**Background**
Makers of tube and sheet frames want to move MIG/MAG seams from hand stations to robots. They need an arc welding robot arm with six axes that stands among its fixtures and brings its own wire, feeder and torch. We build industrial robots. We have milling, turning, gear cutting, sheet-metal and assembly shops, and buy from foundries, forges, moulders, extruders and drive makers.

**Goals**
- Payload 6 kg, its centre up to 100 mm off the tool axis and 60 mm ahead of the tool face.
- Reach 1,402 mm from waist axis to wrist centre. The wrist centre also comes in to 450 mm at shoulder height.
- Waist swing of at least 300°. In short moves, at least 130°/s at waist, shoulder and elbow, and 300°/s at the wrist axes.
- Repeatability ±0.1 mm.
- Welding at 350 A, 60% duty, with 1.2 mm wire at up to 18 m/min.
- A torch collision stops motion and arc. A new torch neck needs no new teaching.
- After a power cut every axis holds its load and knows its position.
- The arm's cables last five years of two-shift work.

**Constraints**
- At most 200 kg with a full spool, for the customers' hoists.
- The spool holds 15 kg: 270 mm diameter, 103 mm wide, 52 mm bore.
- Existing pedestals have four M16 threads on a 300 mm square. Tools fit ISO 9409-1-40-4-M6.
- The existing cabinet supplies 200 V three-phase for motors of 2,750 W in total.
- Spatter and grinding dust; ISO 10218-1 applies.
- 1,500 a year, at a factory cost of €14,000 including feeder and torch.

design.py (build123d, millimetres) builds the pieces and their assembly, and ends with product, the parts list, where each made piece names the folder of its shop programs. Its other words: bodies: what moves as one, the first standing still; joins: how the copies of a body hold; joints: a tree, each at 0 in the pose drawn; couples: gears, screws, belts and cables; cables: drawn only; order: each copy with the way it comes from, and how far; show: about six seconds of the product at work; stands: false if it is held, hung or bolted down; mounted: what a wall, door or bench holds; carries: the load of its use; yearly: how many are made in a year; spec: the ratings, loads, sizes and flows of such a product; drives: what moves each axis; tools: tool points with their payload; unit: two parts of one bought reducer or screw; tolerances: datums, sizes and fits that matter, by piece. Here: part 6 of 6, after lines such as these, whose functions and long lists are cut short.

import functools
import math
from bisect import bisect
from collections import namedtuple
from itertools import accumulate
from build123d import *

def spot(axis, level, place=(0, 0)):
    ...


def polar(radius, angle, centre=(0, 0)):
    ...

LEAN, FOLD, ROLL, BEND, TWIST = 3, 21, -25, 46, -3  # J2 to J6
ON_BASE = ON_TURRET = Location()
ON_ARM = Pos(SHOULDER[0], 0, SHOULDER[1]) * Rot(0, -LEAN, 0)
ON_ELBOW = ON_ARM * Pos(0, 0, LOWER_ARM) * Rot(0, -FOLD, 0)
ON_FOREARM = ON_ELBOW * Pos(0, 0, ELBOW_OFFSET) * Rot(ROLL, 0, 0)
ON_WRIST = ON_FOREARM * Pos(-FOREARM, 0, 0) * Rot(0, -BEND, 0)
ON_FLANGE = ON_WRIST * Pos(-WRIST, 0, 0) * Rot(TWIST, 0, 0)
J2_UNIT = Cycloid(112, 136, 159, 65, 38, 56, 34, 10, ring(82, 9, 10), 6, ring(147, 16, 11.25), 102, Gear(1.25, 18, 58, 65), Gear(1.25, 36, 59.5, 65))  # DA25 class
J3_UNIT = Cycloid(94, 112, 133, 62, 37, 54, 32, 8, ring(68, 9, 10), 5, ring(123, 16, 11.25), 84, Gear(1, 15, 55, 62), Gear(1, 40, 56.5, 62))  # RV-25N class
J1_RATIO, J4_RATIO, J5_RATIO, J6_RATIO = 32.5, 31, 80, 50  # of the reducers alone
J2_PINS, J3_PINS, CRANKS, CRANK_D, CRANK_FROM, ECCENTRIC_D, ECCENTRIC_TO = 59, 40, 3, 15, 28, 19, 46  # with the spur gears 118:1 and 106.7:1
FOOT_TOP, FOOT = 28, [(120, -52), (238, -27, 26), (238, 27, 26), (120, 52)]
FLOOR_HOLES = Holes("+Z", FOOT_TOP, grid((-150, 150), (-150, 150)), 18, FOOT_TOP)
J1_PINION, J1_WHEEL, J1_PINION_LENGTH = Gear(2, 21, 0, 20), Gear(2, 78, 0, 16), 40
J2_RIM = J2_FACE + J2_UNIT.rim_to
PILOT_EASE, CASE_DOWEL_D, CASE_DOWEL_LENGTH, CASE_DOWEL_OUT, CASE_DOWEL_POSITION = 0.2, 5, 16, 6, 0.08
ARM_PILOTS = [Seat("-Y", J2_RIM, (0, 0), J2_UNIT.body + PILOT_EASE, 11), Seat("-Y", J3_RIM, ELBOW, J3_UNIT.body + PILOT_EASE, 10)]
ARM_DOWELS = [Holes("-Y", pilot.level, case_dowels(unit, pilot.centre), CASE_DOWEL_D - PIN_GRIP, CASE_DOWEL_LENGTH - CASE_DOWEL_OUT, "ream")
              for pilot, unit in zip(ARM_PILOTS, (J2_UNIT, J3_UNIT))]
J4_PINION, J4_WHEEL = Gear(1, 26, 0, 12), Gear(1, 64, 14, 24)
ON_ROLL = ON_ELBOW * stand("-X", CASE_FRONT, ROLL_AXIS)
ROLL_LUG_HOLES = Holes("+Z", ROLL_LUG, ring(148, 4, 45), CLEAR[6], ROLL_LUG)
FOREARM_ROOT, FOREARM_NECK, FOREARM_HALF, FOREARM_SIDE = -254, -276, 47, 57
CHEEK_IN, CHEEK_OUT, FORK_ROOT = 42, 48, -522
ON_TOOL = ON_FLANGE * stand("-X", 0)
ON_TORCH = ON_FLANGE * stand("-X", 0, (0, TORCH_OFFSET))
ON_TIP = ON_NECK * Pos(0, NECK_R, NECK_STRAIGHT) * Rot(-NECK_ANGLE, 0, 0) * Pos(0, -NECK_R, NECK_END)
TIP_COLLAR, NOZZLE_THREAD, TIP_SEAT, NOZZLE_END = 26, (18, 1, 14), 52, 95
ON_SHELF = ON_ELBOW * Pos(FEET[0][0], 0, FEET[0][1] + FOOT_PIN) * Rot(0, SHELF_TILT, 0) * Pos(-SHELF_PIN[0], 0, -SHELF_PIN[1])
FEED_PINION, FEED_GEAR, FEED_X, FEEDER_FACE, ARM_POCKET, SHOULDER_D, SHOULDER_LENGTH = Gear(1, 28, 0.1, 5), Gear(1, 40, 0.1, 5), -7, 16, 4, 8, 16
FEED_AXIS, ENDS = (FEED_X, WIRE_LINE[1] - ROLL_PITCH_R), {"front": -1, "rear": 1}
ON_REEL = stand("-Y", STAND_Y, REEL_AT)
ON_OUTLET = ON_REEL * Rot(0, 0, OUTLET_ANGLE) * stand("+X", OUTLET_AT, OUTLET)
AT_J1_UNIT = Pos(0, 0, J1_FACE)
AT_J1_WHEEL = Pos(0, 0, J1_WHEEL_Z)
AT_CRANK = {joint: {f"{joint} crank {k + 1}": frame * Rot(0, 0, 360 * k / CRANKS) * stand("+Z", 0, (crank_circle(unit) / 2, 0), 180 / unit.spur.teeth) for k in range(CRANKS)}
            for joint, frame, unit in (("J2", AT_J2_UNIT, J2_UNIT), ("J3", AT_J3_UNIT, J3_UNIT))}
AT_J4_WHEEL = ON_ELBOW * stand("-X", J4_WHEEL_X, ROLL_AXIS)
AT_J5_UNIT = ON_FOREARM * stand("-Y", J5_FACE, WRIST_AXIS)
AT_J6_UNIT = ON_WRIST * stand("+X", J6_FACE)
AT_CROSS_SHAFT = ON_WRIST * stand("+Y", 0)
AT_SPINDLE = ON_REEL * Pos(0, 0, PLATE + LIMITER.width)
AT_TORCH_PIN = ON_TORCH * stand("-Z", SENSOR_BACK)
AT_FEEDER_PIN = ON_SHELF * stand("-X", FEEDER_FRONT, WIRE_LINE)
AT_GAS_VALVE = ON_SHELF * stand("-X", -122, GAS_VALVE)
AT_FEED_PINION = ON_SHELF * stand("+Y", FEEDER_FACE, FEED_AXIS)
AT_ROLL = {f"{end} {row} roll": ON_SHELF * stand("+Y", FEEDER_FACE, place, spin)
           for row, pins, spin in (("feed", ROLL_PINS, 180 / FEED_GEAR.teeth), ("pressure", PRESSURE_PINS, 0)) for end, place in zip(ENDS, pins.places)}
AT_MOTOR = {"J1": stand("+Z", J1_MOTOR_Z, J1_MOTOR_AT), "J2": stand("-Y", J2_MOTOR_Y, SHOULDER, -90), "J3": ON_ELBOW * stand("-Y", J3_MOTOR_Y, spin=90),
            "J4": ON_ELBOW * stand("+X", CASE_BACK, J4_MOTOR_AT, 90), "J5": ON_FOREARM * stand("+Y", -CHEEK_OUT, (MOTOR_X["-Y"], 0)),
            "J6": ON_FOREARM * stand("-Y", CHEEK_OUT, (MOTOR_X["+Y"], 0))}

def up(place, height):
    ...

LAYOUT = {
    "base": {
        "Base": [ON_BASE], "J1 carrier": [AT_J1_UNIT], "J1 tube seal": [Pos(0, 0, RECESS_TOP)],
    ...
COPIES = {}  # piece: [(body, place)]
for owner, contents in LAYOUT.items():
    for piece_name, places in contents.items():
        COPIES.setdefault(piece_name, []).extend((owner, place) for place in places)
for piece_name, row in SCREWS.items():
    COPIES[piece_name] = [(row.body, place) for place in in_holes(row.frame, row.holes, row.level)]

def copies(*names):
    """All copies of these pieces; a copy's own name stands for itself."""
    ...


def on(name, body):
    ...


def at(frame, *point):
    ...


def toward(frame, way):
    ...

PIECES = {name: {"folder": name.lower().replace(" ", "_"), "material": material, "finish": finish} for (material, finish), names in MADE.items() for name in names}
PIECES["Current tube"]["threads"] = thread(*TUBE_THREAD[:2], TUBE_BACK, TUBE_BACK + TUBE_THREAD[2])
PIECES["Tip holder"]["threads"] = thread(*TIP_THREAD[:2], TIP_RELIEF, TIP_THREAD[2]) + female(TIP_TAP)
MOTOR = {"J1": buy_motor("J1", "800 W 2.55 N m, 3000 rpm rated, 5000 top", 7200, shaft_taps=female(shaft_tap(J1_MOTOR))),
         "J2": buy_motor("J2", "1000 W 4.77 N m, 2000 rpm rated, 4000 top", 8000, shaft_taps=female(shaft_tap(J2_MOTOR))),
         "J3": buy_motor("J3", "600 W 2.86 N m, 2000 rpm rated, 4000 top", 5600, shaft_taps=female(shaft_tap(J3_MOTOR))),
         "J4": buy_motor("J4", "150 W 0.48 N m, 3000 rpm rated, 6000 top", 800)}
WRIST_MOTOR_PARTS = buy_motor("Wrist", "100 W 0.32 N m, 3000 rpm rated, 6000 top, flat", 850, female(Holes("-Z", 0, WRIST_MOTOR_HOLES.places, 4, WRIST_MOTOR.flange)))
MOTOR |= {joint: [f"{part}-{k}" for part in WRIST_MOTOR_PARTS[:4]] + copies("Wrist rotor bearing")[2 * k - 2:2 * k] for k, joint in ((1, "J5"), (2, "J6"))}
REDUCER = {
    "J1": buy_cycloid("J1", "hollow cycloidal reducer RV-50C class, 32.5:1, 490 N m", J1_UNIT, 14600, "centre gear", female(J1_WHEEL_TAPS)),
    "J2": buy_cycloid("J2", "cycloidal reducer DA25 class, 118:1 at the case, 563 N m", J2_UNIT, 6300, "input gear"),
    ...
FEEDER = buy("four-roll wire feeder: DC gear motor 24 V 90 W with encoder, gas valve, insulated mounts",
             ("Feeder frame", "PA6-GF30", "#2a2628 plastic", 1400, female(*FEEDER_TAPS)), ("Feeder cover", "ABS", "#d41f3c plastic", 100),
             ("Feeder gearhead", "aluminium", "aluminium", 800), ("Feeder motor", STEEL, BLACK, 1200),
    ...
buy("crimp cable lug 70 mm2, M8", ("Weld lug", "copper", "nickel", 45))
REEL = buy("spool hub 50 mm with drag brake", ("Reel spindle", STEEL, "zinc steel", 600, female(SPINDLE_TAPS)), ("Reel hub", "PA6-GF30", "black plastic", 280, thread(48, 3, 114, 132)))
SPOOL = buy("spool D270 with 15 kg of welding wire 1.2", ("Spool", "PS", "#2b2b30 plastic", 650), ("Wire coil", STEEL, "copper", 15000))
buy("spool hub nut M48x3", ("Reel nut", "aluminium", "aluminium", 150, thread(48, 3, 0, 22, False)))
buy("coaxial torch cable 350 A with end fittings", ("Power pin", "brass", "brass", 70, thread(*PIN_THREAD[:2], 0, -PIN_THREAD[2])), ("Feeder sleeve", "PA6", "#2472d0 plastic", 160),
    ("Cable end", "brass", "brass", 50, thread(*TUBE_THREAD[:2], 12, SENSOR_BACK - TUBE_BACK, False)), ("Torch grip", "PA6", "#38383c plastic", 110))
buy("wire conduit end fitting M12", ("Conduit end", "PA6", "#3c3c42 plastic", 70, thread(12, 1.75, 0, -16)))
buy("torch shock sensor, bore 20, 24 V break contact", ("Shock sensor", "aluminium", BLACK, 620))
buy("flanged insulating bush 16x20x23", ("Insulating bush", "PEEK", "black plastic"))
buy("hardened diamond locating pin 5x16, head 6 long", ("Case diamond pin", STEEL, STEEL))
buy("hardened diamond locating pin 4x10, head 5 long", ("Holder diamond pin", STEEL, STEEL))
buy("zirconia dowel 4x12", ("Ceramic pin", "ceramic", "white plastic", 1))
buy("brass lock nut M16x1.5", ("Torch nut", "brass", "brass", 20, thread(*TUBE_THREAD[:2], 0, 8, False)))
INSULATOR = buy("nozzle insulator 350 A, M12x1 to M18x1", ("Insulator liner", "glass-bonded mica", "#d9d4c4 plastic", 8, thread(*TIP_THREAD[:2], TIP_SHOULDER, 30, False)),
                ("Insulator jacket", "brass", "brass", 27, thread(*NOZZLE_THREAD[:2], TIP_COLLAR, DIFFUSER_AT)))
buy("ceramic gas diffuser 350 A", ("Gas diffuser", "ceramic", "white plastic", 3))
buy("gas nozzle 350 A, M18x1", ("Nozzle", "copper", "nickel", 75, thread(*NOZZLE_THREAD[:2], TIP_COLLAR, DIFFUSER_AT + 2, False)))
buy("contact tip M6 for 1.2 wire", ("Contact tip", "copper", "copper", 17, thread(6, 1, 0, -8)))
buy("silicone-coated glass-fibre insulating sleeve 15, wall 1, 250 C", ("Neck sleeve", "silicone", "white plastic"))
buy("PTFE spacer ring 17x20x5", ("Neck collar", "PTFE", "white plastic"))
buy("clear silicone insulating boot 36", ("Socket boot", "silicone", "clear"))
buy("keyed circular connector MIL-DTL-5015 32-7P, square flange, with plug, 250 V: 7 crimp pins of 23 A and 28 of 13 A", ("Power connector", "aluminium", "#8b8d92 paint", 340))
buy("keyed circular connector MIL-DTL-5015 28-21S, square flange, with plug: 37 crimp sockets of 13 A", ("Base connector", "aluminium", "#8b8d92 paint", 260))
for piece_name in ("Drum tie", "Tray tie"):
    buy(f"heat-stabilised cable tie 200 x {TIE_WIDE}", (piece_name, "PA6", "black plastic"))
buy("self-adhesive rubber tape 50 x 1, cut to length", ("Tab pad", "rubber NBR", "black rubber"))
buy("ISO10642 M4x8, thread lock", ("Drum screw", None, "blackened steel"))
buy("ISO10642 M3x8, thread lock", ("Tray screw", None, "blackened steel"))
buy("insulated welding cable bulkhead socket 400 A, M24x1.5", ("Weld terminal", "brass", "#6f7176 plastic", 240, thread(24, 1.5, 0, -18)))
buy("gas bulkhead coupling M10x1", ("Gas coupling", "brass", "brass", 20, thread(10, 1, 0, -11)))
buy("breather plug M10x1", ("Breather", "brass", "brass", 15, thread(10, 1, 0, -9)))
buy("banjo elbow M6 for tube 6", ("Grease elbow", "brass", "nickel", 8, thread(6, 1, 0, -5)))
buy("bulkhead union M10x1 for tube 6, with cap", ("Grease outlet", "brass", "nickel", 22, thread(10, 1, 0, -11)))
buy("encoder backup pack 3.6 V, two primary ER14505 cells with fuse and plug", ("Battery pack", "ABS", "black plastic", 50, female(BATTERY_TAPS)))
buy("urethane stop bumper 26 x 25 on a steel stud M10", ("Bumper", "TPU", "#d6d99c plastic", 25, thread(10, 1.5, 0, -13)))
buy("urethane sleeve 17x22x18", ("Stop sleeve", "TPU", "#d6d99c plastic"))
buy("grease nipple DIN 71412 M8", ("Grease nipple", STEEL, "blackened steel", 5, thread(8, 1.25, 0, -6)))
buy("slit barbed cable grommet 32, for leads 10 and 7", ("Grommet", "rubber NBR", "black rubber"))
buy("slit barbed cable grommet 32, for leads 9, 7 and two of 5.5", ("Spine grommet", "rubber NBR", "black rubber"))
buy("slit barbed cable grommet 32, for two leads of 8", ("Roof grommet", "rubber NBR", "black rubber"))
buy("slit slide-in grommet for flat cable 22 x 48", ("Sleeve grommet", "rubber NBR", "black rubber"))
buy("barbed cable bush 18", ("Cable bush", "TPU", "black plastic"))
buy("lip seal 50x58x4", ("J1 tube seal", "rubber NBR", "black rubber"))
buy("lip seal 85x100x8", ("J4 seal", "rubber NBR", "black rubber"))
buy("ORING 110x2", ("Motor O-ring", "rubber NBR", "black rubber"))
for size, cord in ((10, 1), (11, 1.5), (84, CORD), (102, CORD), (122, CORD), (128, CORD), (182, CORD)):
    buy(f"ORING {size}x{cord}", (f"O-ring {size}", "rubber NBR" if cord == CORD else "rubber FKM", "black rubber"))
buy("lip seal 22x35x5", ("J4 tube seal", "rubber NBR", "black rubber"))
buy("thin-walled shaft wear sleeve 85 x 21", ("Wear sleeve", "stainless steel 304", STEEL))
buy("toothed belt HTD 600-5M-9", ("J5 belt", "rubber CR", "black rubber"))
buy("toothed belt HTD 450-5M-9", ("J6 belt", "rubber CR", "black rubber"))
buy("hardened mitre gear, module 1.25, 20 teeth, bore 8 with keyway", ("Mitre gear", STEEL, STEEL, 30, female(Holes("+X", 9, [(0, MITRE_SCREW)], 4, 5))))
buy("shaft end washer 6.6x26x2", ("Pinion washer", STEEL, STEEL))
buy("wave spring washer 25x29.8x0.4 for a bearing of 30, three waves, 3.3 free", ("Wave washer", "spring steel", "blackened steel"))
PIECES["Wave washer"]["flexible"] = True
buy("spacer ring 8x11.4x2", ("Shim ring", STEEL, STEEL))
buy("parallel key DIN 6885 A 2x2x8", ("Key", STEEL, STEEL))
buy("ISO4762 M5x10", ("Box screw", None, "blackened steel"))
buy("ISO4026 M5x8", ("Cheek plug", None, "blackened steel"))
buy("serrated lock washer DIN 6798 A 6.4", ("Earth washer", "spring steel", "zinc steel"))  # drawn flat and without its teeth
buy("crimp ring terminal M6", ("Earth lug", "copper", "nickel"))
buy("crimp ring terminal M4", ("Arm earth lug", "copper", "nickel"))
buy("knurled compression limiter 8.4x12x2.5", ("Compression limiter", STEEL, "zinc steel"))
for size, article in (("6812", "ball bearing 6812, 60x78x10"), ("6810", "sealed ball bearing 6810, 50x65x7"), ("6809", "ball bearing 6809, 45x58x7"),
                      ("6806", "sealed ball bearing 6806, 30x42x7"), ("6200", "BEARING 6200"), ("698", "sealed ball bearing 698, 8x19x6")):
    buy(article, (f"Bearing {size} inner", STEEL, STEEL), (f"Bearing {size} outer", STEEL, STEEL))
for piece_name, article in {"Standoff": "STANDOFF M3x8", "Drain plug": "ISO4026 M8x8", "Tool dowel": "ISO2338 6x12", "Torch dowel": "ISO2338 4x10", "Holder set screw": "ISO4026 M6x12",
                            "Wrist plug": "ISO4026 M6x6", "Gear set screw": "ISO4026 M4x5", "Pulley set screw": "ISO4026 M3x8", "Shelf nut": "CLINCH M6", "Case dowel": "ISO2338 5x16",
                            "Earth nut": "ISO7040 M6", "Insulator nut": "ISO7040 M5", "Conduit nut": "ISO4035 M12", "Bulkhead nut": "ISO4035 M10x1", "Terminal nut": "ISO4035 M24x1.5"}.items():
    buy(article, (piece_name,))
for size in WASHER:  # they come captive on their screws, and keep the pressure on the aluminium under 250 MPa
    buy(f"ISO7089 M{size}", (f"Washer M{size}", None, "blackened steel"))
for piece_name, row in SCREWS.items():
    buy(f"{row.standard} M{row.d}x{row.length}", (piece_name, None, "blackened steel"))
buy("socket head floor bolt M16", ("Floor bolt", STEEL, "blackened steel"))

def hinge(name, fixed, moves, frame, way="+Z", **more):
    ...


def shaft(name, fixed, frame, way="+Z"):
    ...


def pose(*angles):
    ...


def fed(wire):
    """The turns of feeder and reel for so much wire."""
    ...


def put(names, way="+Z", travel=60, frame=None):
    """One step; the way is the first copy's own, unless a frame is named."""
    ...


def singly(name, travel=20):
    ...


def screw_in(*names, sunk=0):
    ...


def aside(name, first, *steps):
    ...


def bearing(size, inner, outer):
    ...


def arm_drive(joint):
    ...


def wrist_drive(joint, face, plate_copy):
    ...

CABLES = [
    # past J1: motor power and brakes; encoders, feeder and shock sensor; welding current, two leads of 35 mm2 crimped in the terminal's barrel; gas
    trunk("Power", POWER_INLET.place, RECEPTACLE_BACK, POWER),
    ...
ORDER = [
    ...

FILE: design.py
    aside("elbow", "Elbow housing",
          aside("J3 gearing", REDUCER["J3"][:-1], put(on("O-ring 84", "elbow"), "-Z")), put("@J3 gearing", "+Y", 190, ON_ELBOW), put("Washer M8"), *screw_in("J3 hub screw"),
          put("Motor O-ring-3"), *arm_drive("J3"),
          put("J4 tube seal", travel=120), put("O-ring 122"), put("Spine grommet", travel=20), put("Roof grommet", travel=20), put("Grease nipple-4"), *singly("Drain plug")[2:]),
    put("@elbow", "-Y", 150, ON_ELBOW), put("Washer M5", travel=120), *screw_in("J3 rim screw", sunk=120),
    # Each bearing that goes in out of sight is fitted on its shaft at the bench, and its outer ring slides into the seat
    aside("forearm", "Forearm",
          put("Wear sleeve", "-Z"), put("J4 cable tube"), put("Cable bush"),
          aside("roll unit", "Roll housing", aside("J4 gearing", REDUCER["J4"][:-1], put("J4 hub"), *screw_in("J4 output screw")), put("@J4 gearing", "-Z", 100, ON_ROLL),
                *screw_in("J4 rim screw"), put("J4 seal", "-Z"), put("Seal ring"), *screw_in("Seal ring screw")),
          put("@roll unit", "+X", 220, ON_FOREARM), *screw_in("J4 hub screw", sunk=90),
          aside("J4 shaft", "J4 wheel", put(bearing("6806", "J4 input", "elbow"), "-Z"), aside("J4 cam", "J4 wave generator", put(bearing("6809", "J4 input", "forearm"))),
                put("@J4 cam", "+Z", 30, ON_ROLL), *singly("Gear set screw")[:2]),
          put("@J4 shaft", "-Z", 190, ON_ROLL),
          put("Wrist body", "-X", 110, ON_FOREARM), put(REDUCER["J5"]), *screw_in("J5 rim screw"), *screw_in("J5 hub screw", sunk=80),
          aside("twist unit", REDUCER["J6"], put("Bearing spacer", "-Z"), put("Wave washer", "-Z"), put(bearing("6200", "J6 input", "wrist"), "-Z"),
                put("Mitre gear-1", "-Z"), put(on("Gear set screw", "J6 input"))),
          put("@twist unit", "-X", 70, ON_WRIST), *screw_in("J6 rim screw"),
          aside("tool flange", "Tool flange", put("Tool dowel")), put("@tool flange", "+Z", 60, ON_TOOL), *screw_in("J6 hub screw"),
          # The first 698 is pressed on its shaft and slides into the trunnion; the second is pressed on by its inner ring, with the shaft's end on the anvil
          aside("trunnion", "Trunnion", put(bearing("6810", "wrist", "forearm"), "-Z"),
                aside("cross shaft", "Cross shaft", put(["Bearing 698 outer-1", "Bearing 698 inner-1"])), put("@cross shaft", "-Z", 60, AT_CROSS_SHAFT),
                put(["Bearing 698 outer-2", "Bearing 698 inner-2"]),
                put("Shim ring"), put("Key", "+X"), put("Mitre gear-2", "-Z"), put(on("Gear set screw", "J6 cross shaft")),
                put(on("Pulley", "J6 cross shaft"), "-Z"), put(on("Pulley set screw", "J6 cross shaft"))),
          put("@trunnion", "+Y", 60, ON_FOREARM), *screw_in("Trunnion screw"), put(on("Pulley", "J5 input"), "-Z"),
          put(on("Pulley set screw", "J5 input"), travel=12), *singly("Wrist plug"), put("Cheek plug", travel=20),
          *wrist_drive("J6", "+Y", "Motor plate-2"), *wrist_drive("J5", "-Y", "Motor plate-1"),  # each is plugged in outside its window, the far one first
          {"put": copies("J5 belt", "J6 belt"), "in_place": "wound"}),  # endless: slipped over the pulleys, then tensioned by the motor plates
    put("@forearm", "-X", 130, ON_ELBOW),
    # the forearm's covers go on after these screws, so that a straight driver passes
    *[{"put": [copy], "path": [[60 * v for v in toward(ON_ROLL, way)] for way in ("+Z", (*place, 0))]} for copy, place in zip(copies("Roll housing screw"), ROLL_LUG_HOLES.places)],
    *singly("Cover gasket"), *singly("Forearm cover"), *screw_in("Left cover screw", "Right cover screw"),
    aside("J4 drive", MOTOR["J4"], put("J4 pinion", "-Z"), put(on("Gear set screw", "J4 rotor"))), put("@J4 drive", "+X", 180, ON_ELBOW), *screw_in("J4 motor screw"),
    # The robot is built on a stand that is open below. The band is tied to the drum, coiled, and tied to the tray, which then lifts it into the base
    {"put": copies("Drum tie"), "in_place": "tied"}, aside("tray", "Cable tray", put("Tab pad", "-Y", 20), {"put": copies("Tray tie"), "in_place": "tied"}),
    put("@tray", "-Z", 80, ON_BASE), put("Tray screw", travel=10),
    *[{"put": [bolt], "path": [[0, 0, FOOT_TOP + 4], [x, y, 0]]} for bolt, (x, y) in zip(copies("Floor bolt"), FLOOR_HOLES.places)],
    put("Earth lug-2", travel=160), put("Earth washer-2", travel=160), *screw_in("Base earth screw", sunk=150),
    aside("rear plate", "Connector plate", put(["Power connector", "Base connector"]), *screw_in("Power connector screw", "Connector screw", "Earth screw"),
          put("Earth washer-1"), put("Earth lug-1"), put("Earth nut"),
          put("Weld terminal"), put("Terminal nut"), put("Gas coupling"), put("Grease outlet"), *singly("Bulkhead nut", 30)[:2]),
    put("Plate gasket"), put("@rear plate", "+X", 60, ON_BASE), *screw_in("Connector plate screw"),
    aside("battery", "Battery lid", put("Standoff"), put("Battery board"), *screw_in("Board screw"), put("Battery pack", "-Z"), *screw_in("Battery screw")),
    put("Lid gasket"), put("@battery", "+Z", 60, ON_BASE), *screw_in("Lid screw"),
    aside("turret cover", "Turret cover", put(on("Harness clamp", "turret"), "-Y"), *screw_in("Turret clamp screw"), put("Breather"), put(on("Bulkhead nut", "turret"))),
    put("Sleeve grommet-1"), put("Turret gasket", "-Z"), put("@turret cover", "+Y", 60, ON_TURRET), *screw_in("Turret cover screw"), *singly("Box screw"),
    aside("arm cover", "Arm cover", put(["Harness clamp-2", "Harness clamp-3"], "-Y"), *screw_in("Arm clamp screw")), put("@arm cover", "+Y", 60, ON_ARM), *screw_in("Arm cover screw"),
    aside("elbow cover", "Elbow cover", put(on("Harness clamp", "elbow"), "-Y"), *screw_in("Elbow clamp screw")),
    put("Sleeve grommet-2"), put("Elbow gasket", "-Z"), put("@elbow cover", "+Y", 60, ON_ELBOW), *screw_in("Elbow cover screw"),
    *[step for k in (1, 2) for step in (aside(f"foot {k}", f"Shelf foot-{k}", *singly("Shelf nut")[k - 1::2]), put(f"@foot {k}", "+Z", 60, ON_ELBOW))],
    *screw_in("Front foot screw", "Rear foot screw"),
    aside("feeder", "Feeder shelf", put("Feeder insulator"), put(FEEDER), *screw_in("Gearhead screw", "Feeder cover screw", "Feeder screw", sunk=10),
          put("Weld lug"), *screw_in("Lug screw")),
    put("@feeder", "+Z", 60, ON_SHELF), *screw_in("Left shelf screw", "Right shelf screw"),
    aside("reel", "Reel stand", aside("guard", "Spool guard", put("Compression limiter", "-Z", 20)), put("@guard", "+Z", 120, ON_REEL),
          put(REEL, travel=120), *screw_in("Spindle screw"), aside("outlet", "Conduit insulator", put("Conduit end-1"), put("Conduit nut")),
          put("@outlet", "+Z", 30, ON_OUTLET), *screw_in("Insulator screw"), put("Insulator nut", travel=10)),
    put("@reel", "-Y", 60, ON_TURRET), *screw_in("Stand screw"), put(SPOOL, travel=140), put("Reel nut"), put("Conduit end-2", travel=20),
    aside("torch", "Torch adapter", put("Torch bracket"), *screw_in("Bracket screw"), put("Torch holder", "-Y"), *screw_in("Holder screw"),
          put("Holder diamond pin"), put("Shock sensor"), put("Holder set screw"),
          *singly("Insulating bush", 30), put("Ceramic pin", "-Z"),
          aside("torch body", "Neck socket", put("Current tube", "-Z"), *singly("Torch dowel")), put("@torch body", "+Z", 160, ON_TORCH),
          put("Torch nut"), put(on("O-ring 11", "flange")),
          # Both ends are brazed to the straight tube. Once it is cool, sleeve, collar and jacket slide on over the tip holder, and all are bent as one
          aside("neck", "Torch neck", put("Neck foot", "-Z"), put("Tip holder"),
                {"put": ["Neck sleeve-1"], "along": "Torch neck-1"}, *[{"put": [copy], "along": "Neck sleeve-1"} for copy in copies("Neck collar", "Neck jacket")],
                put(INSULATOR), put("Gas diffuser"), put("Contact tip"), put("Nozzle", travel=80)),
          put("@neck", "+Z", 40, ON_TORCH), *screw_in("Neck screw"), {"put": ["Socket boot-1"], "along": "Torch neck-1"}),
    put("@torch", "+Z", 20, ON_TOOL), *screw_in("Adapter screw"),
    aside("power pin", ["Power pin", "Feeder sleeve"], *[put(copy, "-Z", 20) for copy in copies("O-ring 11")[:2]]), put("@power pin", "+Z", 45, AT_FEEDER_PIN),
    put("O-ring 10", "-Z"), put(["Cable end", "Torch grip"], travel=20),
]

product = {
    "name": "Six-axis arc welding robot",
    "yearly": 1500,

    "pieces": PIECES,
    "bodies": {body_name: [f"{name}-{k + 1}" for name, rows in COPIES.items() for k, (owner, _) in enumerate(rows) if owner == body_name] for body_name in LAYOUT},
    "joins": [
        # bought rings, seals, limiters, clinch nuts and standoffs are drawn at nominal size; their own tolerance, knurl or clinch grips
        *[[a, b, "press"] for a, b in (
            ("J1 tube seal-1", "Base-1"), ("Bearing 6812 inner-1", "J1 wheel-1"), ("Grommet-1", "Turret-1"),
            ("Grommet-2", "Turret-1"), ("Spine grommet-1", "Elbow housing-1"), ("Roof grommet-1", "Elbow housing-1"),
            ("Sleeve grommet-1", "Turret-1"), ("Sleeve grommet-2", "Elbow housing-1"),
            ("Stop pin-1", "Turret-1"), ("Stop sleeve-1", "Stop pin-1"), ("J1 cable tube-1", "Turret-1"), ("Bearing 6806 inner-1", "J4 wheel-1"),
            ("Bearing 6809 inner-1", "J4 wave generator-1"),
            ("J4 tube seal-1", "Elbow housing-1"), ("Wear sleeve-1", "Forearm-1"),
            ("Socket boot-1", "Neck socket-1"), ("Socket boot-1", "Neck collar-1"), ("Neck sleeve-1", "Torch neck-1"),
            ("J4 seal-1", "Roll housing-1"), ("J4 cable tube-1", "Forearm-1"), ("Cable bush-1", "J4 cable tube-1"), ("Bearing 6810 inner-1", "Trunnion-1"),
            ("Tool dowel-1", "Tool flange-1"), ("Holder diamond pin-1", "Torch holder-1"))],
        *[[copy, seat, "press"] for name, seat in (("Bearing 698 inner", "Cross shaft-1"), ("Standoff", "Battery lid-1"),
                                                   ("Compression limiter", "Spool guard-1"), ("Key", "Cross shaft-1"), ("Torch dowel", "Neck socket-1"),
                                                   ("Case dowel", "Lower arm-1"), ("Case diamond pin", "Lower arm-1")) for copy in copies(name)],
        # these three outer rings slide to where their shafts put them, and a demountable retaining compound holds them there
        ["Bearing 6812 outer-1", "Turret-1", "glue"], ["Bearing 6810 outer-1", "Forearm-1", "glue"], ["Bearing 6809 outer-1", "J4 hub-1", "glue"],
        # the same compound holds this ring on its sliding journal, so that no press loads the sealed reducer's bearings
        ["Bearing 6200 inner-1", "J6 wave generator-1", "glue"],
        ["Feeder motor-1", "Feeder gearhead-1", "press"],  # screwed on from inside the bought feeder
        *[[nut, foot, "press"] for nut, foot in zip(copies("Shelf nut"), 2 * copies("Shelf foot"))],
        ["Tab pad-1", "Cable tray-1", "glue"],
        *[[tie, sheet, "tie"] for name, sheet in (("Drum tie", "Cable drum-1"), ("Tray tie", "Cable tray-1")) for tie in copies(name)],
        ["Tip holder-1", "Torch neck-1", "solder"], ["Torch neck-1", "Neck foot-1", "solder"], ["Current tube-1", "Neck socket-1", "solder"],  # silver-brazed with a flame
        *[[bolt, "Base-1", "rests"] for bolt in copies("Floor bolt")],  # their threads are in the pedestal, which is left out
    ],
    "joints": [
        hinge("J1", "base", "turret", AT_J1_UNIT, range=[-170, 170]),
        hinge("J2", "turret", "lower arm", ON_ARM, "-Y", range=[-90 - LEAN, 155 - LEAN]),
        hinge("J3", "lower arm", "elbow", ON_ELBOW, "-Y", range=[-110 - FOLD, 80 - FOLD]),
        hinge("J4", "elbow", "forearm", ON_FOREARM * Pos(FOREARM_ROOT, 0, 0), "+X", range=[-180 - ROLL, 180 - ROLL]),
        hinge("J5", "forearm", "wrist", ON_WRIST, "-Y", range=[-140 - BEND, 140 - BEND]),
        hinge("J6", "wrist", "flange", ON_FLANGE, "+X", range=[-360 - TWIST, 360 - TWIST]),
        shaft("J1 input", "turret", AT_J1_WHEEL), shaft("J1 rotor", "turret", AT_MOTOR["J1"]), shaft("J2 rotor", "turret", AT_MOTOR["J2"]), shaft("J3 rotor", "elbow", AT_MOTOR["J3"]),
        shaft("J4 input", "elbow", AT_J4_WHEEL, "-Z"), shaft("J4 rotor", "elbow", AT_MOTOR["J4"]), shaft("J5 input", "forearm", AT_J5_UNIT), shaft("J5 rotor", "forearm", AT_MOTOR["J5"], "-Z"),
        shaft("J6 input", "wrist", AT_J6_UNIT), shaft("J6 cross shaft", "wrist", up(AT_CROSS_SHAFT, CHEEK_IN)), shaft("J6 rotor", "forearm", AT_MOTOR["J6"], "-Z"),
        *[shaft(crank, link, up(place, CRANK_FROM), "-Z") for joint, link in (("J2", "turret"), ("J3", "elbow")) for crank, place in AT_CRANK[joint].items()],
        shaft("feed", "elbow", AT_FEED_PINION), *[shaft(roll, "elbow", place) for roll, place in AT_ROLL.items()],
        hinge("reel", "turret", "reel", AT_SPINDLE, holds_by=copies(*REEL)),
    ],
    "couples": [
        {"follows": "J1 input", "drive": "J1", "ratio": -J1_RATIO, "between": ["J1 centre gear-1", "J1 carrier-1"], "unit": True},
        {"follows": "J1 rotor", "drive": "J1 input", "ratio": -J1_WHEEL.teeth / J1_PINION.teeth, "between": ["J1 pinion-1", "J1 wheel-1"]},
        *[{"follows": crank, "drive": joint, "ratio": ratio, "between": [on(f"{joint} crank", crank), mate], "unit": True}
          for joint, ratio, mate in (("J2", J2_PINS, "J2 case-1"), ("J3", -J3_PINS, "J3 carrier-1")) for crank in AT_CRANK[joint]],
        *[{"follows": f"{joint} rotor", "drive": f"{joint} crank 1", "ratio": -unit.spur.teeth / unit.pinion.teeth, "between": [f"{joint} input gear-1", f"{joint} crank-1"]}
          for joint, unit in (("J2", J2_UNIT), ("J3", J3_UNIT))],
        {"follows": "J4 input", "drive": "J4", "ratio": J4_RATIO, "between": ["J4 wave generator-1", "J4 circular spline-1"], "unit": True},
        {"follows": "J4 rotor", "drive": "J4 input", "ratio": -J4_WHEEL.teeth / J4_PINION.teeth, "between": ["J4 pinion-1", "J4 wheel-1"]},
        {"follows": "J5 input", "drive": "J5", "ratio": -J5_RATIO, "between": ["J5 wave generator-1", "J5 flexspline-1"], "unit": True},
        {"follows": "J5 rotor", "drive": "J5 input", "between": [on("Pulley", "J5 rotor"), on("Pulley", "J5 input")], "belt": "J5 belt-1"},
        {"follows": "J6 input", "drive": "J6", "ratio": -J6_RATIO, "between": ["J6 wave generator-1", "J6 flexspline-1"], "unit": True},
        {"follows": "J6 cross shaft", "drive": "J6 input", "ratio": 1, "between": ["Mitre gear-2", "Mitre gear-1"]},
        # bending J5 rolls the mitre gears too, and the controller turns this rotor along to make up for it
        {"follows": "J6 rotor", "drive": "J6 cross shaft", "between": [on("Pulley", "J6 rotor"), on("Pulley", "J6 cross shaft")], "belt": "J6 belt-1"},
        *[{"follows": f"{end} feed roll", "drive": "feed", "ratio": -FEED_PINION.teeth / FEED_GEAR.teeth, "between": [f"Feed roll-{k}", "Feed pinion-1"]} for k,
          end in enumerate(ENDS, 1)],
        *[{"follows": f"{end} pressure roll", "drive": f"{end} feed roll", "ratio": -1, "between": [f"Pressure roll-{k}", f"Feed roll-{k}"]} for k, end in enumerate(ENDS, 1)],
    ],
    # rated and peak: the lesser of the reducer's rating and motor torque x ratio x 0.8
    # The torques hold up to the motors' rated speed; the top speeds (J2 3,150 rpm, J3 3,020 rpm) are for short moves between seams
    "drives": [{"joint": joint, "by": copies(*MOTOR[joint][:2]), "rated": rated, "peak": peak, "speed": speed, "brake": True, **({"with": "J5"} if joint == "J6" else {})}
               for joint, rated, peak, speed in (("J1", 245, 735, 150), ("J2", 450, 1029, 160), ("J3", 244, 612, 170), ("J4", 27, 50, 340), ("J5", 15, 29, 340), ("J6", 11, 23, 520))]
    + [{"joint": "feed", "by": ["Feeder motor-1", "Feed pinion-1"], "rated": 2.3, "peak": 4.5, "speed": 1500}],  # 22 m of wire a minute
    "tools": [{"on": "Tool flange-1", "at": at(ON_FLANGE), "payload_kg": 6}],
    # both reducer faces and their pin holes are cut in one set-up
    "tolerances": {"Lower arm": {"datums": [spot("Y", J2_RIM, (J2_UNIT.rim / 2, 0)), *[spot("Y", pilot.level + pilot.depth / 2, polar(pilot.d / 2, 0, pilot.centre)) for pilot in ARM_PILOTS]],
                                 "features": [{"at": spot("Y", holes.level + holes.depth / 2, place), "position": CASE_DOWEL_POSITION} for holes in ARM_DOWELS for place in holes.places]}},
    "cables": CABLES,
    "order": ORDER,
    "show": [
        {"move": pose(16, -9, 11, -4, -9, -2) | fed(120), "seconds": 1.2, "steady": True}, {"move": pose(25, -11, 14, -6, -15, -3) | fed(190), "seconds": 0.7, "steady": True},
        {"move": pose(21, -17, -1, -5, 5, 60), "seconds": 0.5},
        {"move": pose(-146, -12, 0, 66, -8, -12), "seconds": 1.5}, {"move": pose(-149, 0, 8, 70, -27, -10), "seconds": 0.5},
        {"move": pose(-139, -1, 8, 68, -22, -10) | fed(260), "seconds": 0.7, "steady": True}, {"move": pose(-130, 0, 5, 66, -16, -10) | fed(330), "seconds": 0.7, "steady": True},
        {"move": pose(-130, -15, -8, 30, 0, 0), "seconds": 0.5},
    ],
    "carries": [{"on": ["Tool flange-1"], "newtons": 60}, {"on": ["Feeder shelf-1"], "newtons": 100}],
    "stands": False,
    "mounted": ["Base-1"],
    "spec": {"grams": 174000, "volts": 200, "watts": 2750, "mates": [["Tool flange-1", "PCD 40"], ["Base-1", "holes 300"]],
             # the gas way through the feeder and through the torch; the torch cable joins the two
             "flows": [{"of": "argon", "bar": 0.5, "in": at(AT_GAS_VALVE, 0, 0, 55), "out": at(AT_FEEDER_PIN, 0, 0, 160), "bore": 2},
                       {"of": "argon", "bar": 0.5, "in": at(AT_TORCH_PIN, 0, 0, 32), "out": at(ON_TIP, 5.5, 0, NOZZLE_END - 5), "bore": 2}]},
}
